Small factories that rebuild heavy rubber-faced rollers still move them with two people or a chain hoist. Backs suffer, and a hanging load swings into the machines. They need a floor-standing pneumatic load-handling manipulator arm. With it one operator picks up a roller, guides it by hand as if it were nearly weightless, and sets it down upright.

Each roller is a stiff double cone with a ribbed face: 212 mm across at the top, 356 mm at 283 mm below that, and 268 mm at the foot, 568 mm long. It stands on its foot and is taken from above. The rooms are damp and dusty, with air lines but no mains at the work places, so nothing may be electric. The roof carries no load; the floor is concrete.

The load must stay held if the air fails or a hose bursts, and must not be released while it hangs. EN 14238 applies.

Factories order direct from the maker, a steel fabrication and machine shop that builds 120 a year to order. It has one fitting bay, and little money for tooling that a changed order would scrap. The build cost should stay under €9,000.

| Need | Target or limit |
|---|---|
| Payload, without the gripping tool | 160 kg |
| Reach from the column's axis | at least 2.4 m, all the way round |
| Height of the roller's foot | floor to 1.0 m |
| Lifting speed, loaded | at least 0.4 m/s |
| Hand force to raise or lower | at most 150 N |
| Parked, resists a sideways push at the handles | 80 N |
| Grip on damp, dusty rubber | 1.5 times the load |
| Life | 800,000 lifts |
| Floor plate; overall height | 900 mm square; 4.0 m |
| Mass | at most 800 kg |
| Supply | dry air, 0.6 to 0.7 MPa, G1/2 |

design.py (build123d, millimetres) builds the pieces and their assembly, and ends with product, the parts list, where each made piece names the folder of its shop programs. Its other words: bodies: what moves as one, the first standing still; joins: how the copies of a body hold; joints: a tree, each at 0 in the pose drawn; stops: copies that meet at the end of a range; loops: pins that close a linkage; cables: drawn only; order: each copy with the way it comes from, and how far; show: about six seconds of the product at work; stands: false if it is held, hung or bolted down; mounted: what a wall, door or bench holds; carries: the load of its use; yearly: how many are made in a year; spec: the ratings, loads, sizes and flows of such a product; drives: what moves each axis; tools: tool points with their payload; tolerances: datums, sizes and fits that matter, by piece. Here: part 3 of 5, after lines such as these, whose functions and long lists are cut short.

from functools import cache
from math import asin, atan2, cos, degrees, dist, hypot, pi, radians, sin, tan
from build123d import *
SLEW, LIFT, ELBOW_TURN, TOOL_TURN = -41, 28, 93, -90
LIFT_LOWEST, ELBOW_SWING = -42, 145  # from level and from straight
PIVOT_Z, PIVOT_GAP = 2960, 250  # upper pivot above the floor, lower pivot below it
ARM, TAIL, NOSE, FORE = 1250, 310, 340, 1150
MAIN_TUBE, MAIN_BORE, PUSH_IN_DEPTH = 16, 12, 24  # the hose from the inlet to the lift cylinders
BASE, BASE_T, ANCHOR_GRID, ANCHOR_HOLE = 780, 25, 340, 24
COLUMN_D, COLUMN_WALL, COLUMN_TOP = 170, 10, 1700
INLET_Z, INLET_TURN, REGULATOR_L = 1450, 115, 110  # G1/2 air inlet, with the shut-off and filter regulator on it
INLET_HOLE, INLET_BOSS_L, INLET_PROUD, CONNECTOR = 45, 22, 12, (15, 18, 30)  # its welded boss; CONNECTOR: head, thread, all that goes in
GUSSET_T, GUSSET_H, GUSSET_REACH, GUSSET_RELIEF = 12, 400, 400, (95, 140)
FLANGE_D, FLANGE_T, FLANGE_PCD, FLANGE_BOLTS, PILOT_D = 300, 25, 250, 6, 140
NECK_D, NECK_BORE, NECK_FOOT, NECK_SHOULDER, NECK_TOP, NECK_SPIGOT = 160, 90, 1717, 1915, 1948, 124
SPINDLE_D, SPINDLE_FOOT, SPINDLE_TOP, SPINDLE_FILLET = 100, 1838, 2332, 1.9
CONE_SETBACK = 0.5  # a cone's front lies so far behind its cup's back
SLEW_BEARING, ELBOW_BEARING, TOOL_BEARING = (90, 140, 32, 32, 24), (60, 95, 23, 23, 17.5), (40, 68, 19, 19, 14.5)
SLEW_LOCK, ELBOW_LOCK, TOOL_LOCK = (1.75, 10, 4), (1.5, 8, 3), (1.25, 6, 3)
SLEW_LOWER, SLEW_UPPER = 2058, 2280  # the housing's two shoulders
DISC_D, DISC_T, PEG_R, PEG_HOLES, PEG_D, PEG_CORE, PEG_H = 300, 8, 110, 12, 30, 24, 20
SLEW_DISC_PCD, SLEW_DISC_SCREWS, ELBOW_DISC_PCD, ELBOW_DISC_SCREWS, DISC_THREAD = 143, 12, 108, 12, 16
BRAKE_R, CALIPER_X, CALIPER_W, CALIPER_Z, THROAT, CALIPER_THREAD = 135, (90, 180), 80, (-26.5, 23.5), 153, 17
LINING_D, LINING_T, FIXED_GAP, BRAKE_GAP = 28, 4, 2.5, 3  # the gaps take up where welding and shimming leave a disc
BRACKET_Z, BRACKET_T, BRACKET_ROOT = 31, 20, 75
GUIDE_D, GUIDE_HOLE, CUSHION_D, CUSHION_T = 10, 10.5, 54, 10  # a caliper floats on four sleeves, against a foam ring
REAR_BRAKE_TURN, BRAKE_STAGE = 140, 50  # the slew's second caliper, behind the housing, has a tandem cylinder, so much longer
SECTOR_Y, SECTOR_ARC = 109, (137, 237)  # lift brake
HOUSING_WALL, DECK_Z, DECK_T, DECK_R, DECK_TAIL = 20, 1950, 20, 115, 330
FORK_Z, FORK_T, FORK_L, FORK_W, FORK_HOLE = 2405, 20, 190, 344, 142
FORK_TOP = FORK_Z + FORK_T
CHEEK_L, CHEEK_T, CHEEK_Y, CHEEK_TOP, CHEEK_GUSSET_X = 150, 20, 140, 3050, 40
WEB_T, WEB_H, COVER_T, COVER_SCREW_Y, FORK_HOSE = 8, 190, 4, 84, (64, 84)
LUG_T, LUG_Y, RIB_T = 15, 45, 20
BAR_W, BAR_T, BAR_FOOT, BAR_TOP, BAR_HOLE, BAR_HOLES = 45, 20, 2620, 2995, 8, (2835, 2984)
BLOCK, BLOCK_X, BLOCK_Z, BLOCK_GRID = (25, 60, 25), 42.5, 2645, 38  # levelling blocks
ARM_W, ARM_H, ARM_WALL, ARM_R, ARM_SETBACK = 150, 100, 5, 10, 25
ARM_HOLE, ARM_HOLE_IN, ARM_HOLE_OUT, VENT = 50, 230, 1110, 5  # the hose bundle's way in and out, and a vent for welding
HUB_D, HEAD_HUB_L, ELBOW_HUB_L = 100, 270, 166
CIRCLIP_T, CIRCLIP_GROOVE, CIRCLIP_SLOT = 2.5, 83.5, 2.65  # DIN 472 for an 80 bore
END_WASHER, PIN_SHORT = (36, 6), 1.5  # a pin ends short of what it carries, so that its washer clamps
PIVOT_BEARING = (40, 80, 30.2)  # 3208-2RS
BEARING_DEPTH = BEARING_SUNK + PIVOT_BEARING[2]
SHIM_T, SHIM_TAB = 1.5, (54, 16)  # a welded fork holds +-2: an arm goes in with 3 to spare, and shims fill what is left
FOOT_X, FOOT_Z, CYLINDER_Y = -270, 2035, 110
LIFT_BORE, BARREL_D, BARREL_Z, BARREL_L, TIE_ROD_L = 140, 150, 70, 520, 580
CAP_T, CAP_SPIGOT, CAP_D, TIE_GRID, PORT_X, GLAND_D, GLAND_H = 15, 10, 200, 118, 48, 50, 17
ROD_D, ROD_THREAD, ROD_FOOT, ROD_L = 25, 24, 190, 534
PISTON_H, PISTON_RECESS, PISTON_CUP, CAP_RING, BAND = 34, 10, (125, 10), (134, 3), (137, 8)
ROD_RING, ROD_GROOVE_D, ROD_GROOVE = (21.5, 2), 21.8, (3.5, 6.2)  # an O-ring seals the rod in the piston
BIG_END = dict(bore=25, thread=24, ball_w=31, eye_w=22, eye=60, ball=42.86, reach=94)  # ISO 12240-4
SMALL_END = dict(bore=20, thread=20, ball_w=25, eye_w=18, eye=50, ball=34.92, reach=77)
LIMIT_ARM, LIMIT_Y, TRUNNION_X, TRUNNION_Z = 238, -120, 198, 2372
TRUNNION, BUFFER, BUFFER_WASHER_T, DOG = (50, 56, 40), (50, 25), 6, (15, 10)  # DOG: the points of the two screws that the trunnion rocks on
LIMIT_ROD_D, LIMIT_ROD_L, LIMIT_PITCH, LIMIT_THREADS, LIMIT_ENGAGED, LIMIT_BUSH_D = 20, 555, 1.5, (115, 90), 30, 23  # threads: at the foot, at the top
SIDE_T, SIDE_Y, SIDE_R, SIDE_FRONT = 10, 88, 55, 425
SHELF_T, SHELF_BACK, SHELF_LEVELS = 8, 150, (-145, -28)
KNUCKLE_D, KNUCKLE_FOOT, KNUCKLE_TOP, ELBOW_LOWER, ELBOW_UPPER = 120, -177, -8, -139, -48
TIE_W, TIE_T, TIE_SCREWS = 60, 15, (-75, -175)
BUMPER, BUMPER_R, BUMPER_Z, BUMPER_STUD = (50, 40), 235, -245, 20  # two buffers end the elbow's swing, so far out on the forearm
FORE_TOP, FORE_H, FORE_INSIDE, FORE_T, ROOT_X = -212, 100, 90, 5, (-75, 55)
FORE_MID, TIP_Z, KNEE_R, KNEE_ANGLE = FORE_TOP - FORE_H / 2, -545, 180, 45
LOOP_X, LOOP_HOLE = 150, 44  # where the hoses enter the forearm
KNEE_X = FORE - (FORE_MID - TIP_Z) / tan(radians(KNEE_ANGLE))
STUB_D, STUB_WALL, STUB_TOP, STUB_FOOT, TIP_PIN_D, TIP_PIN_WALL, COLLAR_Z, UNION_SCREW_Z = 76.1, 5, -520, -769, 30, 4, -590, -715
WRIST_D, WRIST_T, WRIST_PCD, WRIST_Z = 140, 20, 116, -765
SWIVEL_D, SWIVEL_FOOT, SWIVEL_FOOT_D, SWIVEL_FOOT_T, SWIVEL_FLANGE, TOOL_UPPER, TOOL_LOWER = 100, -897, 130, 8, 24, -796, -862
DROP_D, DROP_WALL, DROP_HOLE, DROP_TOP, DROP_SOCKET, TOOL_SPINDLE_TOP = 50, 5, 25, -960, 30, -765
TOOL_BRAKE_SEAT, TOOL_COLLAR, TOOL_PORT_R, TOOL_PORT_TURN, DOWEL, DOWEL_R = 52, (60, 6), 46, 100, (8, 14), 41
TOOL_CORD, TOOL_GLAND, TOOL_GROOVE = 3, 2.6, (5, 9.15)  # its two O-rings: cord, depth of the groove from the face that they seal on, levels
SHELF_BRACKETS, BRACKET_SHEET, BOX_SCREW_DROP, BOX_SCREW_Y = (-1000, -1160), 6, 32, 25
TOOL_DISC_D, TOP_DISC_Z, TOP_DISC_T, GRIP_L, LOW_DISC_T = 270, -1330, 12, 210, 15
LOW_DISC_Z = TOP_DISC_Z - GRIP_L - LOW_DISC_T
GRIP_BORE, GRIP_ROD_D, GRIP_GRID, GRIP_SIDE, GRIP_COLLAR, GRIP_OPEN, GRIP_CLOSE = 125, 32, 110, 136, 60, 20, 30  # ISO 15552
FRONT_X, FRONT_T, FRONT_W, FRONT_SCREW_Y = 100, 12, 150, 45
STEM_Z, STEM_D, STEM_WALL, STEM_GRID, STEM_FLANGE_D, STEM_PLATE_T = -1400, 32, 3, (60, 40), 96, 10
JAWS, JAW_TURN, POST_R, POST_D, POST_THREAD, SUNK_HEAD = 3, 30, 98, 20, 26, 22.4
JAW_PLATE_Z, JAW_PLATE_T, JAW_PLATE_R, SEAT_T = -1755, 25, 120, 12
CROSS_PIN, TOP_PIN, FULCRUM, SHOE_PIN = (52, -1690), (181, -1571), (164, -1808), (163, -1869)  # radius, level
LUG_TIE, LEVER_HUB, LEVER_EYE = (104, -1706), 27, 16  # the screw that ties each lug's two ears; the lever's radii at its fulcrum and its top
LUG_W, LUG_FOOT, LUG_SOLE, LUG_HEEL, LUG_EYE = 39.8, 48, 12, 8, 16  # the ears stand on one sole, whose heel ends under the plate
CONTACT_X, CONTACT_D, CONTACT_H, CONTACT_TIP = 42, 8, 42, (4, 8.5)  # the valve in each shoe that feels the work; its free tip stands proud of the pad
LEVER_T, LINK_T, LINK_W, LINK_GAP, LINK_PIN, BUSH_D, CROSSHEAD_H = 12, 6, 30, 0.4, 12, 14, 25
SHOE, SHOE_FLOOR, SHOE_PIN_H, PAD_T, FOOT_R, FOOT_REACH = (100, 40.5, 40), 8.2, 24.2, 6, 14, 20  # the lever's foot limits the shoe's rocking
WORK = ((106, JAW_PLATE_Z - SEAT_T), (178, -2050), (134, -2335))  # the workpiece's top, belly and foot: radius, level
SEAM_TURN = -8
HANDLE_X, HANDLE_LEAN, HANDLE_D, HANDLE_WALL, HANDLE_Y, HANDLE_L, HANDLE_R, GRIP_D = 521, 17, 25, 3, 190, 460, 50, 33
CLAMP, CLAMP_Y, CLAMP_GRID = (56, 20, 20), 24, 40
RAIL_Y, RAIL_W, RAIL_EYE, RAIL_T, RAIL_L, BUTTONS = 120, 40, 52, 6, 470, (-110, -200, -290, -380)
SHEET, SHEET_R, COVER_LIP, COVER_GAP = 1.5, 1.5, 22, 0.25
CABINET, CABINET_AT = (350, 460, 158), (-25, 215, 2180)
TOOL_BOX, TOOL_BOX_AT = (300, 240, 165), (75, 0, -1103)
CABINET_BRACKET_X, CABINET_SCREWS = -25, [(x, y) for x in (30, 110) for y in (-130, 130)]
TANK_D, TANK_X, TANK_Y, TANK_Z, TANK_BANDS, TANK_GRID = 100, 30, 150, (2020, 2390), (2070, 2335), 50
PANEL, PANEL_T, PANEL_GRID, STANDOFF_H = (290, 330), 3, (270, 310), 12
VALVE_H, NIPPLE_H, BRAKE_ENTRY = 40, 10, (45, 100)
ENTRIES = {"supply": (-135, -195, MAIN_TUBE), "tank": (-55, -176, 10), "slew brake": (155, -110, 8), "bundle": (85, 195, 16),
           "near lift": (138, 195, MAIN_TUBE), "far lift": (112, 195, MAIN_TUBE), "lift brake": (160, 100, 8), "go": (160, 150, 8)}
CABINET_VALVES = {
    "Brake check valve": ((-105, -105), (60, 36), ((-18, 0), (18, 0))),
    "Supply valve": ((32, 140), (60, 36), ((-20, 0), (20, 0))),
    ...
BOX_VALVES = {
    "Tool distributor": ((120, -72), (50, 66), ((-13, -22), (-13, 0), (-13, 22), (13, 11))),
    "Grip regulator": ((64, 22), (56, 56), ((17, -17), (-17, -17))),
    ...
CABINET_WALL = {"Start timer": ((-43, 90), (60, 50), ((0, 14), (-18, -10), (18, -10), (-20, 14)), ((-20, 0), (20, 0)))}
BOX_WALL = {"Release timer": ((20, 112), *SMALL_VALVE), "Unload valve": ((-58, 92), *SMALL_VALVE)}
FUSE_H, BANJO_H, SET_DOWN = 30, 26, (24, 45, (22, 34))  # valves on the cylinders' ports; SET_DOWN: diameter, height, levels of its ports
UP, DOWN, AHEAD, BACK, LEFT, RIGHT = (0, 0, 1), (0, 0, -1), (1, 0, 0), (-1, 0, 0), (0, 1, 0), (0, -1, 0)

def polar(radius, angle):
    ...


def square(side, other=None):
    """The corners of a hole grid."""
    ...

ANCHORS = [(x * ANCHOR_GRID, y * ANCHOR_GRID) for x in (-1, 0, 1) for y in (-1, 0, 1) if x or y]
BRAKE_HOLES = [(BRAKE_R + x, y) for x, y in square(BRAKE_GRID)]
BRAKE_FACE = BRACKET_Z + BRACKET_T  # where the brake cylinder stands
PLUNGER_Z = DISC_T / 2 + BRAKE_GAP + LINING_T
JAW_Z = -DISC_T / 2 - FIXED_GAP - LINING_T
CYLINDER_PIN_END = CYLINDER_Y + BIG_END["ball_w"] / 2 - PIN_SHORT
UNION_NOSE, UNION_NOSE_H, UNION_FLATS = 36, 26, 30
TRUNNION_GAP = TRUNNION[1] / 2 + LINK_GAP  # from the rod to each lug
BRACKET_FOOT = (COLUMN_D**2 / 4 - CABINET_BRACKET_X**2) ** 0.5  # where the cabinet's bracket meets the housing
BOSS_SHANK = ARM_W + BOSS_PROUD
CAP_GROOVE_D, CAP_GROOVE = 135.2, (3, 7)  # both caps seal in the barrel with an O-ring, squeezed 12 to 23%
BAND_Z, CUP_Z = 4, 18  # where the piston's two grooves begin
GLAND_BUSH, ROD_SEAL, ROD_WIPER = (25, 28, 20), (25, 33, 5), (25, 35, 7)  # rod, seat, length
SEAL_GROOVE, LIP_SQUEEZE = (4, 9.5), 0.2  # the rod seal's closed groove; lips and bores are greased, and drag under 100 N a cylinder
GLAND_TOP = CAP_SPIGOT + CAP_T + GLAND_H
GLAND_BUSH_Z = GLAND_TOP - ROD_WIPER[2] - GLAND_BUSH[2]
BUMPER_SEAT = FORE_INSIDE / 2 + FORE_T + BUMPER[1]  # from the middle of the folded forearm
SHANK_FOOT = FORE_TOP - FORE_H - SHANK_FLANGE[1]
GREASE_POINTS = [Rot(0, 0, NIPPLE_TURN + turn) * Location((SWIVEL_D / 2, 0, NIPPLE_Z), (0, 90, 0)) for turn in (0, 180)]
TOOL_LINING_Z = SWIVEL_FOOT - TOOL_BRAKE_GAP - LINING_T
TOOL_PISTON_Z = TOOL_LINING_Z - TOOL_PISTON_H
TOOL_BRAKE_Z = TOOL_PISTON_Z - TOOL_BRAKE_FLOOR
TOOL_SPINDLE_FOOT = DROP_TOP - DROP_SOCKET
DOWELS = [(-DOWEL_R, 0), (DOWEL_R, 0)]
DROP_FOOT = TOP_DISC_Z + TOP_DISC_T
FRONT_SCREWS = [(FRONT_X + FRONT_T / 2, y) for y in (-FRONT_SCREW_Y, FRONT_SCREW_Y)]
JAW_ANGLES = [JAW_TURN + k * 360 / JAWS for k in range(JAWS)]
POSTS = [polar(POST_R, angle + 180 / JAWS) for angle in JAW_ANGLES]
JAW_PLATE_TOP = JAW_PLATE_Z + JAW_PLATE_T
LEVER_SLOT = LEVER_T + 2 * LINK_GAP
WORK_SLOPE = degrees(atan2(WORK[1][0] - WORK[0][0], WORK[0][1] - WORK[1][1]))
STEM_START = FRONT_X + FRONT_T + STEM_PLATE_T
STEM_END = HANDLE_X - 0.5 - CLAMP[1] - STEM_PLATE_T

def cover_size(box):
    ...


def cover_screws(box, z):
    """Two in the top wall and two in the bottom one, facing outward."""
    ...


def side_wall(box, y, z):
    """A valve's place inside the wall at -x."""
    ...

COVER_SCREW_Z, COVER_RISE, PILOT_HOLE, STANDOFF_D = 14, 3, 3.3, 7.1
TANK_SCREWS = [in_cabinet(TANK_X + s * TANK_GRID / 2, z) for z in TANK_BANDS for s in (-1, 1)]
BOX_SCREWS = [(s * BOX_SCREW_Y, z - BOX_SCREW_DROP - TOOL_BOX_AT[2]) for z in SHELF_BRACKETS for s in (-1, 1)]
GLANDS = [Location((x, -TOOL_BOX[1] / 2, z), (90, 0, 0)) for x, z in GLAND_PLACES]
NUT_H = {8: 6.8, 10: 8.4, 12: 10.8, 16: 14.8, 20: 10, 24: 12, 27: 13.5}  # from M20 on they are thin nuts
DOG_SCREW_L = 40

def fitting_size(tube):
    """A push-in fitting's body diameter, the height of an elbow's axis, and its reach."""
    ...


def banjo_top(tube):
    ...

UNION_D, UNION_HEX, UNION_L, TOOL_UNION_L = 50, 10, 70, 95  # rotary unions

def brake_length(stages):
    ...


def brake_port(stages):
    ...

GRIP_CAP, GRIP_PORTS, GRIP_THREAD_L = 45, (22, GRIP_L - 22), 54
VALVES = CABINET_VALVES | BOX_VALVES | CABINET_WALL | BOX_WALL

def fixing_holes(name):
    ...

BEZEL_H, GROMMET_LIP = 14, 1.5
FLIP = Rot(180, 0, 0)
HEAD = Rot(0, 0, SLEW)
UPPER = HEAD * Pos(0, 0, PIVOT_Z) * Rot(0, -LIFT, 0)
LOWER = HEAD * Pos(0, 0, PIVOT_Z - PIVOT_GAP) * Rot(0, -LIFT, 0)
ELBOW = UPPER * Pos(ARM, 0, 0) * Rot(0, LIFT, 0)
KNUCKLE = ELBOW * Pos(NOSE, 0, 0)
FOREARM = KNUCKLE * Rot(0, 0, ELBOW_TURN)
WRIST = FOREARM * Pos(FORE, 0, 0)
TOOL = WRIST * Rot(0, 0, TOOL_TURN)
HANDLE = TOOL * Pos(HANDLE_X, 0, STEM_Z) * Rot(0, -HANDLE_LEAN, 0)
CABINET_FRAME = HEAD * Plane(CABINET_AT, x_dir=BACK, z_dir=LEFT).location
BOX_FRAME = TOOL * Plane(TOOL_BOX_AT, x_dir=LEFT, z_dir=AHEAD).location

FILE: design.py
BRAKES = {"slew": HEAD * Pos(0, 0, NECK_SHOULDER + DISC_T / 2),
          "lift": HEAD * Plane((0, SECTOR_Y, PIVOT_Z), x_dir=BACK, z_dir=LEFT).location,
          "elbow": FOREARM * Pos(0, 0, KNUCKLE_FOOT - DISC_T / 2) * Rot(0, 180, 0)}
BRAKES["rear slew"] = BRAKES["slew"] * Rot(0, 0, REAR_BRAKE_TURN)
SIDES = {"near": -1, "far": 1}


def strut(foot, pivot_z, radius, lift):
    """From a pin (x, z) on the head to a pin on an arm: the length, and the lean from upright."""
    x, z = polar(radius, lift)
    return dist(foot, (x, pivot_z + z)), degrees(atan2(x - foot[0], pivot_z + z - foot[1]))


CYLINDER_L, CYLINDER_LEAN = strut((FOOT_X, FOOT_Z), PIVOT_Z, -TAIL, LIFT)
STROKE = strut((FOOT_X, FOOT_Z), PIVOT_Z, -TAIL, LIFT_LOWEST)[0] - CYLINDER_L
LIMIT_LONG, LIMIT_LEAN = strut((TRUNNION_X, TRUNNION_Z), PIVOT_Z - PIVOT_GAP, LIMIT_ARM, LIFT)
LIMIT_SHORT = strut((TRUNNION_X, TRUNNION_Z), PIVOT_Z - PIVOT_GAP, LIMIT_ARM, LIFT_LOWEST)[0]
CYLINDERS = {name: HEAD * Pos(FOOT_X, side * CYLINDER_Y, FOOT_Z) * Rot(0, CYLINDER_LEAN, 0) for name, side in SIDES.items()}
LIMIT = HEAD * Pos(TRUNNION_X, LIMIT_Y, TRUNNION_Z) * Rot(0, LIMIT_LEAN, 0)
JAW_FRAMES = [TOOL * Rot(0, 0, angle) for angle in JAW_ANGLES]


def point(frame, *at):
    return [round(v, 3) for v in (frame * Pos(*at or (0, 0, 0))).position]


def heading(frame, way):
    return [round(v, 6) for v in (frame * Pos(way)).position - frame.position]


def level(z):
    return Pos(0, 0, z)


def upright(x, y, z, side=-1):
    """A plate on edge, or a pin lying across: its own z runs from y toward that side."""
    return Pos(x, y, z) * Rot(-90 * side, 0, 0)


def pair(x, inner, thickness, z):
    """Two plates on edge, with their inner faces at +inner and -inner."""
    return [upright(x, inner + thickness, z), upright(x, -inner, z)]


def facing(origin, x_dir, z_dir):
    return Plane(origin, x_dir=x_dir, z_dir=z_dir).location


def ring_of(pcd, count, z, start=0):
    return [Rot(0, 0, start + 360 * k / count) * Pos(pcd / 2, 0, z) for k in range(count)]


def at_holes(holes, z):
    return [Pos(x, y, z) for x, y in holes]


def each(frames, at):
    return [frame * at for frame in frames]


# ================================================================ assembly
places, bodies, joins, brake_units = {}, {"base": []}, [], {}


# Every weld is MAG, a fillet unless its place says otherwise, laid before the paint and before any bearing or seal goes in.
class Bench:
    """What is put together in one place: where its copies stand, what they are joined to, and the order in which they go in."""

    def __init__(self, name, frame, body):
        self.name, self.frame, self.body, self.steps = name, frame, body, []

    def place(self, piece, at, body=None, **joined):
        places.setdefault(piece, []).append(self.frame * at)
        copy = f"{piece}-{len(places[piece])}"
        bodies.setdefault(body or self.body, []).append(copy)
        for kind, others in joined.items():
            joins.extend([copy, other, kind] for other in ([others] if isinstance(others, str) else others))
        return copy

    def step(self, copies, at, way, travel):
        """way: the side that they come from, in the axes of `at`; or the words of a piece that has no one straight way in."""
        move = way if isinstance(way, dict) else {"from": heading(self.frame * at, way), "travel": travel}
        self.steps.append({"put": copies, **(move if self.steps else {})})

    def put(self, piece, at=Pos(), way=UP, travel=120, body=None, **joined):
        if isinstance(at, list):
            return [self.put(piece, one, way, travel, body, **joined) for one in at]
        copy = self.place(piece, at, body, **joined)
        self.step([copy], at, way, travel)
        return copy

    def unit(self, fixed, moving, body, at=Pos(), way=UP, travel=120, **joined):
        """A bought unit of two pieces; the second belongs to `body`."""
        copies = [self.place(fixed, at, **joined), self.place(moving, at, body)]
        self.step(copies, at, way, travel)
        return copies

    def take(self, other, way=UP, travel=200):
        """Fit what another bench has built; way is in that bench's axes."""
        self.steps.append({"group": other.name, "steps": other.steps})
        self.step(["@" + other.name], self.frame.inverse() * other.frame, way, travel)


STRETCHED, FOLDED_IN = {"in_place": "opened"}, {"in_place": "threaded"}
AXLES = {"Slew": ("head", "base", "Slew housing-1"), "Elbow": ("elbow head", "forearm", "Elbow housing-1"), "Tool": ("forearm", "tool", "Swivel housing-1")}


def taper_bearing(bench, axle, at):
    outer, inner, housing = AXLES[axle]
    rings = [bench.place(f"{axle} bearing cup", at, outer, press=housing), bench.place(f"{axle} bearing cone", at, inner)]
    bench.step(rings, at, UP, 160)


def lower_bearing(bench, axle, shoulder, seal_z):
    """The lower bearing and the lip seal go into the housing before it meets its spindle."""
    taper_bearing(bench, axle, level(shoulder) * FLIP)
    bench.put(f"{axle} seal", level(seal_z), DOWN, press=AXLES[axle][2])


def upper_bearing(bench, axle, lower, shoulder, width, lock, turn=0):
    """The nut clamps both cones and their spacer on the spindle, and the tab washer locks it; turn: where the keyway lies."""
    bench.put(f"{axle} bearing spacer", level(lower - CONE_SETBACK), travel=shoulder - lower + 130, body=AXLES[axle][1])
    taper_bearing(bench, axle, level(shoulder))
    at = level(shoulder + width) * Rot(0, 0, turn)
    bench.put(f"{axle} tab washer", at, travel=160, body=AXLES[axle][1])
    bench.put(f"{axle} nut, thread lock", at * level(lock[0]), travel=160, body=AXLES[axle][1])


INLET = Rot(0, 0, INLET_TURN) * Pos(COLUMN_D / 2 + INLET_PROUD, 0, INLET_Z) * Rot(0, 90, 0)


def build_column():
    bench = Bench("column", Pos(), "base")
    plate = bench.put("Base plate")
    column = bench.put("Column", level(BASE_T) * Rot(0, 0, INLET_TURN), weld=plate)
    # The welds run round the gussets' tips, where their toes are ground smooth into the tube.
    bench.put("Gusset", [Rot(0, 0, 45 + 90 * k) * upright(0, GUSSET_T / 2, BASE_T) for k in range(4)], AHEAD, weld=[plate, column])
    # A single-bevel butt weld through the whole wall, capped with a fillet; the welder grinds the bevel, which is drawn filled
    bench.put("Column flange", level(COLUMN_TOP), weld=column)
    bench.put("Inlet boss", INLET * level(-INLET_BOSS_L), weld=column)
    bench.put("Inlet connector", INLET)
    bench.put("Filter regulator", INLET * level(CONNECTOR[0]))
    bench.put("Air inlet", INLET * level(CONNECTOR[0] + REGULATOR_L))
    bench.put("Washer M20", at_holes(ANCHORS, BASE_T))
    bench.put("Floor anchor", at_holes(ANCHORS, BASE_T + 3))

    neck = Bench("neck", Pos(), "base")
    tube = neck.put("Neck", level(NECK_FOOT))
    neck.put("Neck flange", level(COLUMN_TOP + FLANGE_T), DOWN, weld=tube)
    neck.put("Slew spindle", level(SPINDLE_FOOT), press=tube)
    neck.put("Slew disc", level(NECK_SHOULDER), travel=450)
    neck.put("Cap screw M6x20, thread lock", ring_of(SLEW_DISC_PCD, SLEW_DISC_SCREWS, NECK_SHOULDER + DISC_T, 30))
    bench.take(neck)
    top = COLUMN_TOP + 2 * FLANGE_T
    bench.put("Washer M16", ring_of(FLANGE_PCD, FLANGE_BOLTS, top), travel=20)
    bench.put("Hex bolt M16x75", ring_of(FLANGE_PCD, FLANGE_BOLTS, top + 3), travel=85)
    bench.put("Washer M16", each(ring_of(FLANGE_PCD, FLANGE_BOLTS, COLUMN_TOP), FLIP), travel=40)
    bench.put("Nut M16", each(ring_of(FLANGE_PCD, FLANGE_BOLTS, COLUMN_TOP - 3), FLIP), travel=40)
    return bench

def build_head():
    bench = Bench("head", HEAD, "head")
    housing = bench.put("Slew housing", level(DECK_Z))
    deck = bench.put("Deck", level(DECK_Z), DOWN, weld=housing)
    bench.put("Deck rib", upright(0, RIB_T / 2, DECK_Z + DECK_T), LEFT, weld=[deck, housing])
    lugs = bench.put("Foot lug", pair(FOOT_X, LUG_Y, LUG_T, FOOT_Z), LEFT, weld=deck)
    bench.put("Cylinder pin", upright(FOOT_X, CYLINDER_PIN_END, FOOT_Z), travel=260, weld=lugs)
    plate = bench.put("Fork plate", level(FORK_Z), weld=housing)
    cheeks = bench.put("Cheek", pair(0, CHEEK_Y, CHEEK_T, PIVOT_Z), LEFT, weld=plate)
    bench.put("Fork web", facing((-CHEEK_L / 2 - WEB_T, 0, FORK_TOP), LEFT, AHEAD), DOWN, weld=[plate, *cheeks])
    for cheek, turn in zip(cheeks, (-90, 90)):
        bench.put("Cheek gusset", Pos(CHEEK_GUSSET_X, 0, FORK_TOP) * Rot(0, 0, turn) * upright(-CHEEK_Y, WEB_T / 2, 0), LEFT, weld=[plate, cheek])
    inner, outer = (Pos(0, LIMIT_Y) * at for at in pair(TRUNNION_X, TRUNNION_GAP, LUG_T, TRUNNION_Z))
    bench.put("Inner trunnion lug", inner, AHEAD, weld=[plate, housing])
    bench.put("Trunnion lug", outer, RIGHT, weld=plate)
    bench.put("Brake bracket", HEAD.inverse() * BRAKES["lift"] * level(BRACKET_Z), AHEAD, weld=cheeks[0])
    bench.put("Cabinet bracket", facing((CABINET_BRACKET_X, BRACKET_FOOT, CABINET_AT[2]), LEFT, BACK), AHEAD, weld=housing)
    lower_bearing(bench, "Slew", SLEW_LOWER, SLEW_LOWER - 50)
    return bench


def build_arm(name, frame):
    bench = Bench(name.lower(), frame, name.lower())
    tube = bench.put(name)
    hubs = [bench.put("Head hub", upright(0, HEAD_HUB_L / 2, 0), BACK, weld=tube), bench.put("Elbow hub", upright(ARM, ELBOW_HUB_L / 2, 0), AHEAD, weld=tube)]
    if frame is UPPER:
        tails = bench.put("Tail plate", pair(0, LUG_Y, LUG_T, 0), BACK, weld=hubs[0])
        bench.put("Cylinder pin", upright(-TAIL, CYLINDER_PIN_END, 0), travel=260, weld=tails)
        bench.put("Brake sector", upright(0, SECTOR_Y + DISC_T / 2, 0), BACK, weld=hubs[0])
        bench.put("Arm grommet", [Pos(ARM_HOLE_IN, 0, -ARM_H / 2 - GROMMET_LIP), Pos(ARM_HOLE_OUT, 0, ARM_H / 2 + GROMMET_LIP) * FLIP], FOLDED_IN)
    else:
        bench.put("Limit boss", upright(LIMIT_ARM, BOSS_SHANK - ARM_W / 2, 0), travel=200, weld=tube)
    for hub_copy, x, length, end, body in zip(hubs, (0, ARM), (HEAD_HUB_L, ELBOW_HUB_L), ("Head", "Elbow"), ("head", "elbow head")):
        seat = length / 2 - BEARING_DEPTH
        for side in (1, -1):
            face = upright(x, side * seat, 0, side)
            if side < 0:
                bench.put(f"{end} sleeve", upright(x, seat, 0), travel=length, body=body)
            bench.put("Bore circlip", face * level(-CIRCLIP_T), travel=50, snap=hub_copy)
            bench.unit("Pivot bearing outer ring", "Pivot bearing inner ring", body, face, press=hub_copy)
            bench.put("Pivot spacer", face * level(PIVOT_BEARING[2]), travel=30, body=body)
    return bench


def pin_arms(bench, frame, body, end, inside, plate_t, bar, bar_t):
    """Both pins of one end of the parallelogram, with their shims and the bars that tie them; inside: the side plates' inner faces."""
    at, outside = bench.frame.inverse() * frame, inside + plate_t
    pivots = [at, at * level(-PIVOT_GAP)]
    for pivot in pivots:
        bench.put("Pivot shim", [pivot * gap for gap in pair(0, inside - SHIM_T, SHIM_T, 0)], AHEAD if end == "Head" else BACK, 130, body=body)
        bench.put(f"{end} pin", pivot * upright(0, outside + bar_t - PIN_SHORT, 0), travel=400, body=body)
    for place, way in zip(pair(0, outside, bar_t, 0), (DOWN, UP)):
        bench.put(bar, at * place, way, body=body)
    end_screws(bench, [pivot * upright(0, side * (outside + bar_t), 0, side) for pivot in pivots for side in (1, -1)], body)


def end_screws(bench, faces, body):
    bench.put("End washer", faces, travel=30, body=body)
    bench.put("Cap screw M12x30, thread lock", each(faces, level(END_WASHER[1])), travel=45, body=body)


def fit_levelling(bench):
    for side in (1, -1):
        for turn in (0, 180):
            at = upright(0, side * (CHEEK_Y + CHEEK_T), BLOCK_Z, side) * Rot(0, 0, turn)
            bench.put("Levelling block", at * Pos(BLOCK_X, 0))
            bench.put("Cap screw M8x40", [at * Pos(BLOCK_X, y * BLOCK_GRID / 2, BLOCK[2]) for y in (1, -1)])
            axis = at * facing((0, 0, BLOCK[2] / 2), LEFT, AHEAD)
            bench.put("Nut M12", axis * level(BLOCK_X + BLOCK[0] / 2), travel=30)
            bench.put("Hex bolt M12x50", axis * level(BAR_W / 2 + 50), travel=55)


def build_elbow_head():
    bench = Bench("elbow head", ELBOW, "elbow head")
    housing = bench.put("Elbow housing", Pos(NOSE, 0, KNUCKLE_FOOT))
    shelves = [bench.put("Elbow shelf", Pos(NOSE, 0, z), way, weld=housing) for z, way in zip(SHELF_LEVELS, (DOWN, UP))]
    wall = bench.put("Elbow wall", Pos(SHELF_BACK, 0, (sum(SHELF_LEVELS) + SHELF_T) / 2) * Rot(0, 90, 0), DOWN, weld=shelves)
    sides = [bench.put("Elbow side", at, way, weld=[*shelves, wall]) for at, way in zip(pair(0, SIDE_Y, SIDE_T, 0), (DOWN, UP))]
    bench.put("Buffer bracket", facing((SHELF_BACK, 0, BUMPER_Z), RIGHT, BACK), travel=220, weld=[wall, shelves[0], *sides])
    bench.frame = KNUCKLE
    bench.put("Elbow buffer, thread lock", [Rot(0, 0, side * ELBOW_SWING) * upright(BUMPER_R, side * BUMPER_SEAT, BUMPER_Z, -side) for side in (1, -1)], travel=30)
    lower_bearing(bench, "Elbow", ELBOW_LOWER, KNUCKLE_FOOT + 2)
    underside = level(KNUCKLE_FOOT - DISC_T)
    bench.put("Elbow disc", underside, DOWN)
    bench.put("Cap screw M6x20, thread lock", each(ring_of(ELBOW_DISC_PCD, ELBOW_DISC_SCREWS, KNUCKLE_FOOT - DISC_T, 30), FLIP))
    at = underside * Pos(PEG_R, 0) * FLIP  # the peg is a second stop, 5 degrees behind the buffers
    peg = bench.put("Stop peg", at)
    bench.put("Cap screw M12x25, thread lock", Pos(PEG_R, 0, KNUCKLE_FOOT), travel=40)
    bench.put("Peg sleeve", at, press=peg)
    return bench


def build_forearm():
    bench = Bench("forearm", FOREARM, "forearm")
    block = bench.put("Root block", level(FORE_TOP - FORE_H))
    strips = [bench.put("Top strip", level(FORE_TOP - FORE_T), weld=block), bench.put("Bottom strip", level(FORE_TOP - FORE_H), DOWN, weld=block)]
    sides = [bench.put("Gooseneck side", at, way, weld=[block, *strips]) for at, way in zip(pair(0, FORE_INSIDE / 2, FORE_T, FORE_MID), (DOWN, UP))]
    stub = bench.put("Stub tube", Pos(FORE, 0, STUB_FOOT), DOWN)
    bench.put("Tip pin", upright(FORE, FORE_INSIDE / 2 + FORE_T, TIP_Z), weld=[stub, *sides])
    bench.put("Stub collar", Pos(FORE, 0, COLLAR_Z), DOWN, 220, weld=[stub, *sides])
    bench.put("Wrist flange", Pos(FORE, 0, WRIST_Z), DOWN, weld=stub)
    bench.put("Brake bracket", FOREARM.inverse() * BRAKES["elbow"] * level(BRACKET_Z), AHEAD, weld=block)
    bench.put("Elbow spindle", level(SHANK_FOOT), DOWN, 330, press=block)
    bench.put("Forearm grommet", Pos(LOOP_X, 0, FORE_TOP - FORE_H - GROMMET_LIP), FOLDED_IN)
    return bench


def fit_brake(line, name, body):
    caliper = Bench(f"{name} caliper", BRAKES[name], body)
    jaw = caliper.put("Caliper")
    caliper.put("Brake lining", Pos(BRAKE_R, 0, JAW_Z), BACK, glue=jaw)
    caliper.put("Caliper cushion", Pos(BRAKE_R, 0, (CALIPER_Z[1] + BRACKET_Z - CUSHION_T) / 2), glue=jaw)
    line.take(caliper, AHEAD, 90)
    frame = line.frame.inverse() * BRAKES[name]
    line.put("Guide sleeve", [frame * at for at in at_holes(BRAKE_HOLES, CALIPER_Z[1])], travel=40, body=body)
    cylinder = Bench(f"{name} brake cylinder", BRAKES[name] * Pos(BRAKE_R, 0), body)
    stages = BRAKE_STAGES[name]
    kind = "Brake" if stages == 1 else "Tandem brake"
    brake_units[name] = cylinder.unit(f"{kind} cylinder", f"{kind} piston", f"{name} brake", level(BRAKE_FACE))
    pusher = cylinder.put("Brake plunger", level(PLUNGER_Z), DOWN, body=f"{name} brake")
    cylinder.put("Brake lining", level(PLUNGER_Z - LINING_T), DOWN, body=f"{name} brake", glue=pusher)
    cylinder.put("Brake elbow", brake_elbow(name))
    line.take(cylinder, UP if stages == 1 else {"path": [heading(HEAD, way) for way in ((0, 0, 170), (-300, 0, 0))]}, 60)
    heads, screw = at_holes(BRAKE_HOLES, BRAKE_FACE + brake_length(stages)), 100 + (stages - 1) * BRAKE_STAGE
    line.put(f"Cap screw M6x{screw}, thread lock", [frame * at for at in heads], travel=screw + 5, body=body)


def brake_elbow(name):
    return level(BRAKE_FACE) * brake_port(BRAKE_STAGES[name]) * Rot(0, 0, BRAKE_ELBOW_TURN[name])


BRAKE_STAGES = {"slew": 1, "lift": 1, "elbow": 1, "rear slew": 2}
BRAKE_ELBOW_TURN = {"slew": 180, "lift": -90, "elbow": 90, "rear slew": 0}
GLAND_Z0 = BARREL_Z + BARREL_L - CAP_SPIGOT
CAP_FACES = (BARREL_Z - CAP_T, BARREL_Z + BARREL_L + CAP_T)
BLOCKING_VALVES = {name: Pos(PORT_X, 0, CAP_FACES[1] + FUSE_H) * Rot(0, 0, turn) for name, turn in (("near", -90), ("far", 0))}


def build_lift_cylinder(name):
    barrel, moving = "barrels", "pistons"
    piston_z = ROD_FOOT + PISTON_RECESS - PISTON_H
    piston = Bench(f"{name} piston", CYLINDERS[name], moving)
    rod = piston.put("Piston rod", level(ROD_FOOT))
    piston.put("Rod O-ring", level(ROD_FOOT + sum(ROD_GROOVE) / 2), STRETCHED, press=rod)
    disc = piston.put("Piston", level(piston_z), DOWN)
    piston.put("End washer", level(piston_z) * FLIP)
    piston.put("Cap screw M12x50, thread lock", level(piston_z - END_WASHER[1]) * FLIP)
    piston.put("Piston seal", level(piston_z + CUP_Z), STRETCHED, press=disc)
    piston.put("Wear band", level(piston_z + BAND_Z + 0.1), {"in_place": "wound"})

    gland = Bench(f"{name} gland", CYLINDERS[name] * level(GLAND_Z0), barrel)
    cap = gland.put("Gland cap")
    gland.put("Rod seal", level(SEAL_GROOVE[1]) * FLIP, STRETCHED, press=cap)
    gland.put("Rod bush", level(GLAND_BUSH_Z), press=cap)
    gland.put("Rod wiper", level(GLAND_TOP - ROD_WIPER[2]), press=cap)
    gland.put("Cap seal", level(sum(CAP_GROOVE) / 2), STRETCHED, press=cap)
    gland.put("Flow fuse", Pos(PORT_X, 0, CAP_SPIGOT + CAP_T))
    gland.put("Blocking valve", level(-GLAND_Z0) * BLOCKING_VALVES[name])
    gland.put("Set-down valve", Pos(0, PORT_X, CAP_SPIGOT + CAP_T))

    bench = Bench(f"{name} lift cylinder", CYLINDERS[name], barrel)
    foot = bench.put("Foot cap", level(CAP_FACES[0]))
    bench.put("Cap seal", level(BARREL_Z + sum(CAP_GROOVE) / 2), STRETCHED, press=foot)
    breather = Pos(PORT_X, 0, CAP_FACES[0]) * FLIP
    bench.put("Breather fuse", breather)
    bench.put("Silencer", breather * level(FUSE_H))
    bench.put("Barrel", level(BARREL_Z))
    bench.take(piston, UP, 420)
    bench.take(gland, UP, 180)
    overhang = (TIE_ROD_L - CAP_FACES[1] + CAP_FACES[0]) / 2
    bench.put("Tie rod", at_holes(square(TIE_GRID), CAP_FACES[1] + overhang), travel=TIE_ROD_L + 10)
    bench.put("Nut M10", at_holes(square(TIE_GRID), CAP_FACES[1]) + each(at_holes(square(TIE_GRID), CAP_FACES[0]), FLIP), travel=30)
    bench.put("Thin nut M24", level(CAP_FACES[0]) * FLIP)
    bench.unit("Foot rod end", "Foot rod end ball", "head", Rot(0, 180, 0))
    bench.put("Thin nut M24", level(CYLINDER_L - BIG_END["reach"] - NUT_H[24]), body=moving)
    bench.body = moving
    bench.unit("Tail rod end", "Tail rod end ball", "upper arm", level(CYLINDER_L))
    return bench


def fit_limit_rod(line):
    """The nuts and buffers on this rod end the lift both ways."""
    bench, half, stack = Bench("limit rod", LIMIT, "limit rod"), TRUNNION[2] / 2, BUFFER[1] + BUFFER_WASHER_T
    shank, upper = LIMIT_LONG - SMALL_END["reach"], LIMIT_LONG - LIMIT_SHORT + half
    rod = bench.put("Limit rod", level(shank + LIMIT_ENGAGED - LIMIT_ROD_L))
    bench.put("Thin nut M20", [level(upper + stack + k * NUT_H[20]) for k in (0, 1)] + [level(shank - NUT_H[20])], travel=130)
    bench.unit("Limit rod end", "Limit rod end ball", "lower arm", level(LIMIT_LONG))
    bench.put("Buffer washer", level(upper + BUFFER[1]), DOWN, 500)
    bench.put("Limit buffer", level(upper), DOWN, 500, press=rod)
    trunnion = Bench("trunnion", LIMIT, "trunnion")
    trunnion.put("Trunnion bush", level(-half), press=trunnion.put("Trunnion"))
    bench.take(trunnion, DOWN, 200)
    bench.put("Limit buffer", level(-half - BUFFER[1]), DOWN, 150, press=rod)
    bench.put("Buffer washer", level(-half - stack), DOWN, 150)
    bench.put("Thin nut M20", [level(-half - stack - k * NUT_H[20]) for k in (1, 2)], DOWN, 150)
    line.take(bench, AHEAD, 80)
    bench.steps = line.steps  # the rest is fitted on the head
    bench.put("Shoulder screw 20x60, thread lock", upright(0, -SMALL_END["ball_w"] / 2, LIMIT_LONG), body="lower arm")
    for side in (1, -1):
        lug = upright(0, side * TRUNNION_GAP, 0, side)
        bench.put("Trunnion screw", lug * level(DOG_SCREW_L - DOG[1] - LINK_GAP / 2), travel=45, body="head")
        bench.put("Thin nut M20", lug * level(LUG_T), travel=30, body="head")


def fit_cover(bench, size, name):
    top = size[2] + COVER_RISE
    bench.put(name, level(top) * FLIP, DOWN, 40)
    bench.put("Tapping screw", cover_screws((size[0], cover_size(size)[1]), top - COVER_SCREW_Z), travel=20)


def fit_valve(bench, name, at, sheet):
    bench.put(name, at, travel=20)
    bench.put("Button screw M5x10, thread lock", [at * Pos(x, y, -sheet) * FLIP for x, y in fixing_holes(name)], travel=15)


def fit_wall_valves(bench, size, valves):
    for name, (at, *_) in valves.items():
        fit_valve(bench, name, side_wall(size, *at), SHEET)


PANEL_Z = STANDOFF_H + PANEL_T


def fit_cabinet(line):
    box = Bench("cabinet", CABINET_FRAME, "head")
    shell = box.put("Cabinet")
    box.put("Standoff", at_holes(square(*PANEL_GRID), 0), DOWN, 20, press=shell)
    for x, y, hose_d in ENTRIES.values():
        box.put(f"Grommet {hose_d + 4}", Pos(x, y, -GROMMET_LIP), FOLDED_IN)
    tank = CABINET_FRAME.inverse() * HEAD * Pos(TANK_X, TANK_Y, TANK_Z[0])
    box.put("Reservoir", tank, RIGHT)
    box.put("Cap screw M6x12, thread lock", at_holes(TANK_SCREWS, SHEET), travel=20)
    box.put("Reservoir elbow", tank * FLIP * Rot(0, 0, -90))
    line.take(box, UP, 200)
    box.steps = line.steps  # the rest is fitted on the head
    box.put("Cap screw M6x8, thread lock", at_holes(CABINET_SCREWS, SHEET), travel=20)
    panel = Bench("valve panel", CABINET_FRAME, "head")
    panel.put("Valve panel", level(STANDOFF_H))
    for name, (at, *_) in CABINET_VALVES.items():
        fit_valve(panel, name, Pos(*at, PANEL_Z), PANEL_T)
    box.take(panel)
    box.put("Button screw M5x10, thread lock", at_holes(square(*PANEL_GRID), PANEL_Z), travel=20)
    fit_wall_valves(box, CABINET, CABINET_WALL)
    fit_cover(box, CABINET, "Cabinet cover")


def pivot_screw(bench, x, z, body, outside=LEVER_SLOT / 2 + LINK_T, shoulder=25):
    """A shoulder screw through two ears and the bush between them; its nut seats on the shoulder, or clamps a shoe's stiff ears."""
    bench.put(f"Shoulder screw 12x{shoulder}", upright(x, -outside, z), travel=shoulder + 20, body=body)
    bench.put("Lock nut M10", upright(x, max(shoulder - outside, outside), z, 1), travel=20, body=body)


GRIP_FACE = LOW_DISC_Z + LOW_DISC_T
SHOE_FACE = Pos(SHOE_PIN[0], 0, SHOE_PIN[1]) * Rot(0, 90 - WORK_SLOPE, 0) * level(-SHOE_PIN_H)
CONTACT = SHOE_FACE * Pos(CONTACT_X, 0, SHOE_FLOOR)
GRIP_ELBOWS = [upright(0, -GRIP_SIDE / 2, GRIP_FACE + z) * Rot(0, 0, turn) for z, turn in zip(GRIP_PORTS, (90, -90))]


def build_gripper():
    bench = Bench("gripper", TOOL, "tool")
    bench.put("Lower disc", level(LOW_DISC_Z))
    bench.unit("Grip cylinder", "Grip piston", "grip rod", level(GRIP_FACE), travel=200)
    bench.put("Cap screw M12x30, thread lock", each(at_holes(square(GRIP_GRID), LOW_DISC_Z), FLIP))
    bench.put("Grip check valve", GRIP_ELBOWS[0])
    bench.put("Grip elbow", GRIP_ELBOWS[1])
    cross = Bench("crosshead", TOOL, "grip rod")
    star = cross.put("Crosshead", level(CROSS_PIN[1]) * Rot(0, 0, JAW_TURN))
    cross.put("Pivot bush", [Rot(0, 0, angle) * upright(CROSS_PIN[0], LEVER_T / 2, CROSS_PIN[1]) for angle in JAW_ANGLES], travel=15, press=star)
    for k, frame in enumerate(JAW_FRAMES, 1):
        cross.frame = frame
        tilt = Rot(0, 0, degrees(atan2(TOP_PIN[1] - CROSS_PIN[1], TOP_PIN[0] - CROSS_PIN[0])))
        cross.put("Link", each(pair(CROSS_PIN[0], LEVER_SLOT / 2, LINK_T, CROSS_PIN[1]), tilt), AHEAD, body=f"links {k}")
        pivot_screw(cross, *CROSS_PIN, f"links {k}")
    bench.take(cross, DOWN)
    bench.put("Thin nut M27, thread lock", level(CROSS_PIN[1] - CROSSHEAD_H / 2) * FLIP, body="grip rod")
    bench.put("Post", at_holes(POSTS, JAW_PLATE_TOP), DOWN)

    table = Bench("jaw plate", TOOL, "tool")
    plate = table.put("Jaw plate", level(JAW_PLATE_Z))
    table.put("Jaw lug", [Rot(0, 0, angle) * upright(FULCRUM[0], LUG_W / 2, FULCRUM[1]) for angle in JAW_ANGLES], AHEAD, weld=plate)
    for frame in JAW_FRAMES:
        table.frame = frame
        pivot_screw(table, *LUG_TIE, "tool", LUG_W / 2, 40)
    bench.take(table, DOWN)
    bench.put("Seat ring", level(JAW_PLATE_Z) * FLIP)
    bench.put("Countersunk screw M10x50, thread lock", each(at_holes(POSTS, JAW_PLATE_Z - SEAT_T), FLIP))
    for k, frame in enumerate(JAW_FRAMES, 1):
        jaw = Bench(f"jaw {k}", frame, f"jaw {k}")
        lever = jaw.put("Lever", upright(FULCRUM[0], LEVER_T / 2, FULCRUM[1]))
        jaw.put("Pivot bush", [upright(x, LEVER_T / 2, z) for x, z in (FULCRUM, TOP_PIN, SHOE_PIN)], press=lever)
        shoe = jaw.put("Jaw shoe", SHOE_FACE, DOWN, body=f"shoe {k}")
        pivot_screw(jaw, *SHOE_PIN, f"shoe {k}", SHOE[1] / 2, 40)
        jaw.put("Jaw pad", SHOE_FACE * level(-PAD_T), DOWN, body=f"shoe {k}", glue=shoe)
        jaw.put("Contact valve", CONTACT, body=f"shoe {k}")
        bench.frame = frame
        bench.take(jaw, (0.6, 0, -0.8))
        pivot_screw(bench, *FULCRUM, "tool", LUG_W / 2, 40)
        pivot_screw(bench, *TOP_PIN, f"links {k}")
    bench.frame = TOOL
    return bench


RAILS = {side: facing((-HANDLE_D / 2 - RAIL_T, side * RAIL_Y, 0), LEFT, AHEAD) for side in (-1, 1)}
CONTROLS = {-1: ("Black button", "White button", "Brake lever", "Red button"), 1: ("Black button", "Grip indicator", "Stop button", "Red button")}


def fit_handlebar(tool):
    stem = Bench("stem", TOOL * facing((0, 0, STEM_Z), LEFT, AHEAD), "tool")
    flange = stem.put("Stem flange", level(FRONT_X + FRONT_T))
    tube = stem.put("Stem", level(STEM_START), weld=flange)
    stem.put("Stem plate", level(STEM_END), weld=tube)
    tool.take(stem)
    stem.steps = tool.steps  # the rest is fitted on the tool
    stem.put("Cap screw M8x20", at_holes(square(*STEM_GRID), STEM_START), travel=30)

    bar = Bench("handlebar", HANDLE, "tool")
    bow = bar.put("Handlebar")
    bar.put("Button rail", list(RAILS.values()), DOWN, weld=bow)
    for side, rail in RAILS.items():
        bar.put("Hand grip", Rot(0, 0, 90 - 90 * side), {"along": bow}, press=bow)
        bar.put("Tube plug", Pos(0, side * HANDLE_Y, -HANDLE_L) * FLIP, press=bow)
        for y, control in zip(BUTTONS, CONTROLS[side]):
            bar.put("Button box", rail * Pos(0, y), DOWN)
            bar.step([bar.place("Button bezel", rail * Pos(0, y, RAIL_T)), bar.place(control, rail * Pos(0, y, RAIL_T + BEZEL_H))], rail, UP, 40)
    axis = Pos(HANDLE_X, 0, STEM_Z)
    clamps = [upright(0, side * CLAMP_Y + CLAMP[2] / 2, 0) for side in (-1, 1)]
    tool.put("Clamp half", [axis * at * Rot(0, 0, 180) for at in clamps], BACK)
    tool.take(bar, heading(Rot(0, HANDLE_LEAN, 0), AHEAD))
    tool.put("Clamp half", [axis * at for at in clamps], AHEAD)
    stem.put("Cap screw M6x50", at_holes(square(2 * CLAMP_Y, CLAMP_GRID), HANDLE_X + 0.5 + CLAMP[1]))


TOOL_BRAKE_PORT = Pos(*polar(TOOL_PORT_R, TOOL_PORT_TURN), TOOL_BRAKE_Z) * FLIP


def fit_tool_brake(tool, spindle):
    pot = Bench("tool brake cylinder", TOOL, "tool")
    cylinder = pot.put("Tool brake cylinder", level(TOOL_BRAKE_Z), press=spindle)
    pot.put("Dowel 8x14", at_holes(DOWELS, TOOL_PISTON_Z - DOWEL[1] / 2), travel=40, press=cylinder)
    pot.put("Tool brake fitting", TOOL_BRAKE_PORT)
    tool.take(pot)
    ring = Bench("tool brake piston", TOOL, "tool brake")
    piston = ring.put("Tool brake piston", level(TOOL_PISTON_Z))
    for name in ("Brake outer O-ring", "Brake inner O-ring"):
        ring.put(name, level(TOOL_PISTON_Z + sum(TOOL_GROOVE) / 2), STRETCHED, press=piston)
    ring.put("Tool brake lining", level(TOOL_LINING_Z), glue=piston)
    tool.take(ring)


def build_tool():
    bench = Bench("tool", TOOL, "tool")
    disc = bench.put("Top disc", level(TOP_DISC_Z))
    tube = bench.put("Drop tube", level(DROP_FOOT), weld=disc)
    bench.put("Front plate", facing((FRONT_X, 0, GRIP_FACE), LEFT, AHEAD), weld=disc)
    bench.put("Box bracket", [level(z) * FLIP for z in SHELF_BRACKETS[::-1]], DOWN, 280, weld=tube)
    spindle = bench.put("Tool spindle", level(TOOL_SPINDLE_FOOT), weld=tube)
    bench.take(build_gripper(), DOWN)
    bench.put("Cap screw M12x30, thread lock", at_holes(square(GRIP_GRID), DROP_FOOT))
    bench.put("Cap screw M6x25", each(at_holes(FRONT_SCREWS, LOW_DISC_Z), FLIP), travel=30)
    fit_tool_brake(bench, spindle)

    swivel = Bench("swivel", WRIST, "forearm")
    swivel.put("Swivel housing", level(SWIVEL_FOOT))
    swivel.put("Grease nipple", GREASE_POINTS)
    lower_bearing(swivel, "Tool", TOOL_LOWER, SWIVEL_FOOT + 2)
    bench.take(swivel)
    upper_bearing(bench, "Tool", TOOL_LOWER, TOOL_UPPER, TOOL_BEARING[2], TOOL_LOCK)
    bench.unit("Tool union stem", "Tool union body", "forearm", level(TOOL_SPINDLE_TOP) * Rot(0, 0, -TOOL_TURN))

    box = Bench("tool box", BOX_FRAME, "tool")
    box.put("Tool box")
    box.put("Grommet 20", level(-GROMMET_LIP), FOLDED_IN)
    box.put("Grommet 12", Pos(*BRAKE_ENTRY, -GROMMET_LIP), FOLDED_IN)
    for size, glands in ((" M25", GLANDS[:1]), ("", GLANDS[1:])):
        box.put(f"Conduit gland{size}", glands)
        box.put(f"Gland nut{size}", each(glands, level(-SHEET) * FLIP), travel=15)
    for name, (at, *_) in BOX_VALVES.items():
        fit_valve(box, name, Pos(*at, SHEET), SHEET)
    fit_wall_valves(box, TOOL_BOX, BOX_WALL)
    bench.take(box)
    box.steps = bench.steps  # the rest is fitted on the tool
    box.put("Cap screw M6x8, thread lock", at_holes(BOX_SCREWS, SHEET), travel=20)
    fit_cover(box, TOOL_BOX, "Box cover")
    fit_handlebar(bench)
    return bench


UNION_TOP = SPINDLE_TOP + UNION_HEX + 2 + UNION_L + UNION_NOSE_H
UNION_ELBOW = level(UNION_TOP) * Rot(0, 0, degrees(atan2(FORK_HOSE[1], FORK_HOSE[0])))

def build_manipulator():
    line = build_column()
    line.take(build_head(), UP, 420)
    line.frame, line.body = HEAD, "head"
    upper_bearing(line, "Slew", SLEW_LOWER, SLEW_UPPER, SLEW_BEARING[2], SLEW_LOCK, -SLEW)
    line.step([line.place("Slew union stem", level(SPINDLE_TOP), "base"), line.place("Slew union body", level(SPINDLE_TOP))], Pos(), UP, 150)
    line.put("Spindle cover", level(FORK_TOP), travel=30)
    line.put("Cap screw M6x12, thread lock", [Pos(0, side * COVER_SCREW_Y, FORK_TOP + COVER_T) for side in (1, -1)], travel=30)
    line.put("Union elbow", UNION_ELBOW, travel=30)
    fit_brake(line, "slew", "head")
    fit_brake(line, "rear slew", "head")

    line.take(build_arm("Lower arm", LOWER), AHEAD)
    line.take(build_arm("Upper arm", UPPER), UP, 300)
    pin_arms(line, HEAD * level(PIVOT_Z), "head", "Head", CHEEK_Y, CHEEK_T, "Levelling bar", BAR_T)
    fit_levelling(line)
    fit_brake(line, "lift", "head")
    line.take(build_elbow_head(), AHEAD)
    pin_arms(line, ELBOW, "elbow head", "Elbow", SIDE_Y, SIDE_T, "Tie bar", TIE_T)
    line.frame, line.body = ELBOW, "elbow head"
    line.put("Cap screw M10x25", [upright(0, side * (SIDE_Y + SIDE_T + TIE_T), z, side) for z in TIE_SCREWS for side in (1, -1)])

    for name, side in SIDES.items():
        line.take(build_lift_cylinder(name), (0, side, 0), 100)
        line.frame, outside = CYLINDERS[name], side * BIG_END["ball_w"] / 2
        end_screws(line, [upright(0, outside, 0, side)], "head")
        end_screws(line, [upright(0, outside, CYLINDER_L, side)], "upper arm")
    fit_limit_rod(line)
    fit_cabinet(line)

    line.take(build_forearm(), DOWN, 230)
    line.frame, line.body = KNUCKLE, "elbow head"
    upper_bearing(line, "Elbow", ELBOW_LOWER, ELBOW_UPPER, ELBOW_BEARING[2], ELBOW_LOCK, ELBOW_TURN)
    line.put("Elbow cap", level(KNUCKLE_TOP))
    line.put("Cap screw M5x12", ring_of(ELBOW_DISC_PCD, 3, KNUCKLE_TOP + COVER_T))
    line.put("Cap grommet", level(KNUCKLE_TOP - GROMMET_LIP), FOLDED_IN)
    fit_brake(line, "elbow", "forearm")
    line.take(build_tool(), DOWN)
    line.frame, line.body = WRIST, "forearm"
    line.put("Cap screw M10x40, thread lock", ring_of(WRIST_PCD, 6, WRIST_Z + WRIST_T), travel=50)
    line.put("Set screw M8x25", upright(0, UNION_D / 2 - 3.5 + 25, UNION_SCREW_Z, 1))
    line.put("Nut M8", upright(0, STUB_D / 2, UNION_SCREW_Z, 1))
    line.put("Workpiece", level(WORK[0][1]) * Rot(0, 0, TOOL_TURN + SEAM_TURN), DOWN, 200, body="work")
    return line.steps


order = build_manipulator()


# ================================================================ hoses
BLACK_HOSE, BLUE_TUBE = "black rubber", "#2a5fd0 plastic"


def on(body, frame, *corners):
    return [(body, Vector(point(frame, *corner))) for corner in corners]


def hose(d, corners, radius=150, finish=BLACK_HOSE):
    """Straight runs from corner to corner; each bend is as wide as its two runs allow, up to `radius`."""
    runs = [b - a for (_, a), (_, b) in zip(corners, corners[1:])]
    ways = [run.normalized() for run in runs]
    bends = [0, *(tan(radians(a.get_angle(b)) / 2) for a, b in zip(ways, ways[1:])), 0]
    widest = [run.length / (a + b or 1) for run, a, b in zip(runs, bends, bends[1:])]
    stations = [(*corners[0], ways[0])]
    for k, (body, corner) in enumerate(corners[1:-1]):
        setback = bends[k + 1] * min(radius, *widest[k:k + 2])
        stations += [(body, corner - ways[k] * setback, ways[k]), (body, corner + ways[k + 1] * setback, ways[k + 1])]
    stations.append((*corners[-1], ways[-1]))
    stations = [s for s, after in zip(stations, stations[1:]) if (after[1] - s[1]).length > 1] + stations[-1:]
    return {"d": d, "finish": finish, "through": [[body, [round(v, 2) for v in at], [round(v, 4) for v in way]] for body, at, way in stations]}


def mouth(body, frame, tube, elbow, run):
    """From the mouth of a push-in fitting straight out."""
    _, height, reach = fitting_size(tube)
    return on(body, frame, *([(x, 0, height) for x in (reach, reach + run)] if elbow else [(0, 0, z) for z in (reach, reach + run)]))


def port(name, k, rise):
    """From a valve's port straight out, to `rise` above its enclosure's back."""
    body, frame, back = ("head", CABINET_FRAME, PANEL_Z) if name in CABINET_VALVES else ("tool", BOX_FRAME, SHEET)
    (x, y), _, ports = VALVES[name]
    return on(body, frame, *[(x + ports[k][0], y + ports[k][1], z) for z in (back + VALVE_H + NIPPLE_H, rise)])


def wall_port(name, k, run):
    """From the port of a valve on a side wall straight out."""
    body, frame, size = ("head", CABINET_FRAME, CABINET) if name in CABINET_WALL else ("tool", BOX_FRAME, TOOL_BOX)
    at, _, ports, _ = VALVES[name]
    return on(body, frame * side_wall(size, *at), *[(*ports[k], VALVE_H + NIPPLE_H + z) for z in (0, run)])


def entry(name, inside, outside):
    """Out through the cabinet's back."""
    return on("head", CABINET_FRAME, *[(*ENTRIES[name][:2], z) for z in (inside, 0, -outside)])


def jumper(d, start, end, rise):
    return hose(d, port(*start, rise) + port(*end, rise)[::-1], finish=BLUE_TUBE)


def to_gland(k):
    """The first gland lies under the unload valve, so its tubes come in from the side."""
    way_in = [(0, 0, -50)] if k else [(60, 0, -32), (0, 0, -32)]
    return on("tool", BOX_FRAME * GLANDS[k], *way_in, (0, 0, -12))


def gland(k, run):
    return on("tool", BOX_FRAME * GLANDS[k], (0, 0, -12), (0, 0, 34), (0, 0, run))


def brake_mouth(name, body, run):
    return mouth(body, BRAKES[name] * Pos(BRAKE_R, 0) * brake_elbow(name), 8, True, run)


def lift_mouth(name, run):
    return mouth("barrels", CYLINDERS[name] * BLOCKING_VALVES[name], MAIN_TUBE, True, run)


def cylinder_signals():
    """The go signal opens both blocking valves and passes both set-down valves in turn; what is left of it follows the bundle to the shuttle valve."""
    def over_caps(*corners):
        return on("barrels", CYLINDERS["near"] * level(CAP_FACES[1]), *corners)

    far, pilot, skin, (low, high) = 2 * CYLINDER_Y, FUSE_H + banjo_top(MAIN_TUBE), SET_DOWN[0] / 2, SET_DOWN[2]
    bridge = pilot + 20
    yield hose(4, wall_port("Start timer", 1, 30) + on("head", CABINET_FRAME, (100, 60, 120)) + entry("go", 120, 25) + on("head", HEAD, (-178, 178, 2450), (-130, 130, 2745))
               + over_caps((PORT_X + 30, far - 70, bridge), (PORT_X, far - 70, bridge)), 25, BLUE_TUBE)
    yield hose(4, over_caps((PORT_X, 0, pilot), (PORT_X, 0, bridge), (PORT_X, far + PORT_X, bridge), (PORT_X, far + PORT_X, high), (skin, far + PORT_X, high)), 15, BLUE_TUBE)
    yield hose(4, over_caps((PORT_X, far, pilot), (PORT_X, far, bridge)), finish=BLUE_TUBE)
    yield hose(4, over_caps((skin, far + PORT_X, low), (85, far + PORT_X, low), (85, PORT_X, low), (skin, PORT_X, low)), 15, BLUE_TUBE)
    yield hose(4, over_caps((skin, PORT_X, high), (PORT_X + 20, PORT_X, high)) + on("head", HEAD, (-170, -35, 2790), (-125, 0, 2790)), 20, BLUE_TUBE)


def head_hoses():
    union, inlet = TOOL_SPINDLE_TOP + UNION_HEX + 2 + TOOL_UNION_L, COLUMN_D / 2 + INLET_PROUD
    # The hose hangs in a loop in the column, so that either end can be drawn out to its fitting.
    yield hose(MAIN_TUBE, on("base", INLET, (0, 0, -CONNECTOR[2]), (0, 0, 14 - inlet), (130, 52, -inlet), (260, 52, -inlet), (260, -52, -inlet), (0, -52, -inlet))
               + on("base", Pos(), (0, 0, COLUMN_TOP), (0, 0, SPINDLE_TOP - 16)), 50)
    yield hose(MAIN_TUBE, mouth("head", HEAD * UNION_ELBOW, MAIN_TUBE, True, hypot(*FORK_HOSE) - fitting_size(MAIN_TUBE)[2])
               + on("head", HEAD, (*FORK_HOSE, FORK_Z), (*FORK_HOSE, 1985), (110, 150, 1985)) + entry("supply", 125, 25)[::-1] + port("Check valve", 0, 125)[::-1], 50)
    yield hose(10, port("Distributor", 1, 145) + entry("tank", 145, CABINET_AT[1] - TANK_Y - fitting_size(10)[2]), 45)
    yield hose(MAIN_TUBE, port("Lowering valve", 3, 145) + entry("near lift", 145, 215)
               + on("head", HEAD, (-125, -20, 2550), (-125, -60, 2800), (-215, -185, 2800)) + lift_mouth("near", 62)[::-1], 60)
    yield hose(MAIN_TUBE, port("Lowering valve", 2, 120) + entry("far lift", 120, 60) + lift_mouth("far", 60)[::-1], 50)
    yield hose(8, port("Brake valve", 2, 110) + entry("slew brake", 110, 95) + on("head", HEAD, (-165, 0, 2070), (-125, -80, 2000), (-20, -150, 1975), (75, -125, 1980))
               + brake_mouth("slew", "head", 30)[::-1], 60)
    yield hose(8, brake_mouth("rear slew", "head", 35) + entry("slew brake", 0, 45)[-1:], 40)
    yield hose(8, port("Brake valve", 1, 100) + entry("lift brake", 100, 25) + on("head", HEAD, (-185, 192, 2700)) + brake_mouth("lift", "head", 60)[::-1], 40)
    yield hose(16, entry("bundle", 30, 150) + on("head", HEAD, (-125, 20, 2600), (-125, 0, 2830))
               + on("upper arm", UPPER, (ARM_HOLE_IN - 65, 0, -95), (ARM_HOLE_IN + 65, 0, 0), (ARM_HOLE_OUT - 65, 0, 0), (ARM_HOLE_OUT + 65, 0, 95))
               + on("elbow head", ELBOW, (60, 0, 80), (NOSE, 0, 75))
               + on("forearm", FOREARM, (0, 0, -465), (LOOP_X, 0, -465), (LOOP_X, 0, FORE_MID + 22), (KNEE_X + 9, 0, FORE_MID + 22),
                    (FORE - 24, 0, TIP_Z + 55), (FORE - 24, 0, COLLAR_Z + 15), (FORE, 0, union + 20), (FORE, 0, union)), 72)
    yield hose(8, brake_mouth("elbow", "forearm", 70) + on("forearm", FOREARM, (-110, -30, -440), (LOOP_X - 6, -13, -405), (LOOP_X - 6, -12, FORE_MID),
                                                              (KNEE_X, -17, FORE_MID), (FORE - 21, -17, TIP_Z + 42), (FORE - 21, -17, COLLAR_Z), (FORE, -12, union + 20), (FORE, -12, union)), 30)
    yield hose(16, on("forearm", FOREARM, (-60, -26.6, -433), (LOOP_X - 35, -14.7, -408.5)))
    yield hose(8, on("forearm", FOREARM, (LOOP_X / 2, -17, -414), (LOOP_X / 2, 0, -465)))
    for start, end, d, rise in ((("Check valve", 1), ("Distributor", 0), MAIN_TUBE, 115), (("Distributor", 6), ("Relay valve", 0), MAIN_TUBE, 135),
                                (("Relay valve", 1), ("Lowering valve", 0), MAIN_TUBE, 115), (("Relay valve", 3), ("Lowering valve", 1), MAIN_TUBE, 115),
                                (("Lowering valve", 5), ("Back-pressure valve", 0), 8, 95),
                                (("Check valve", 2), ("Supply valve", 1), 4, 115), (("Supply valve", 0), ("Pilot guard", 1), 4, 80),
                                (("Distributor", 2), ("Empty regulator", 0), 6, 95), (("Distributor", 4), ("Load regulator", 0), 6, 95),
                                (("Distributor", 3), ("Brake check valve", 1), 8, 125), (("Brake check valve", 0), ("Brake valve", 3), 8, 105),
                                (("Empty regulator", 1), ("Selector valve", 0), 6, 90), (("Load regulator", 1), ("Selector valve", 1), 6, 90),
                                (("Selector valve", 3), ("Relay valve", 2), 6, 85), (("Relay valve", 2), ("Pilot guard", 0), 4, 80),
                                (("Shuttle valve", 0), ("Selector valve", 4), 4, 80)):
        yield jumper(d, start, end, rise)
    for k, name, j in ((3, "Pilot guard", 2), (2, "Brake valve", 0)):
        yield hose(4, wall_port("Start timer", k, 45) + port(name, j, 100)[::-1], 30, BLUE_TUBE)
    yield hose(4, wall_port("Start timer", 0, 100) + entry("bundle", 100, -30)[::2], 30, BLUE_TUBE)
    for name, k, d in (("Distributor", 5, 8), ("Brake valve", 4, 4), ("Selector valve", 2, 4), ("Lowering valve", 4, 4), *[("Shuttle valve", k, 4) for k in (1, 2, 3)]):
        yield hose(d, port(name, k, 100) + entry("bundle", 100, -30)[::2], finish=BLUE_TUBE)
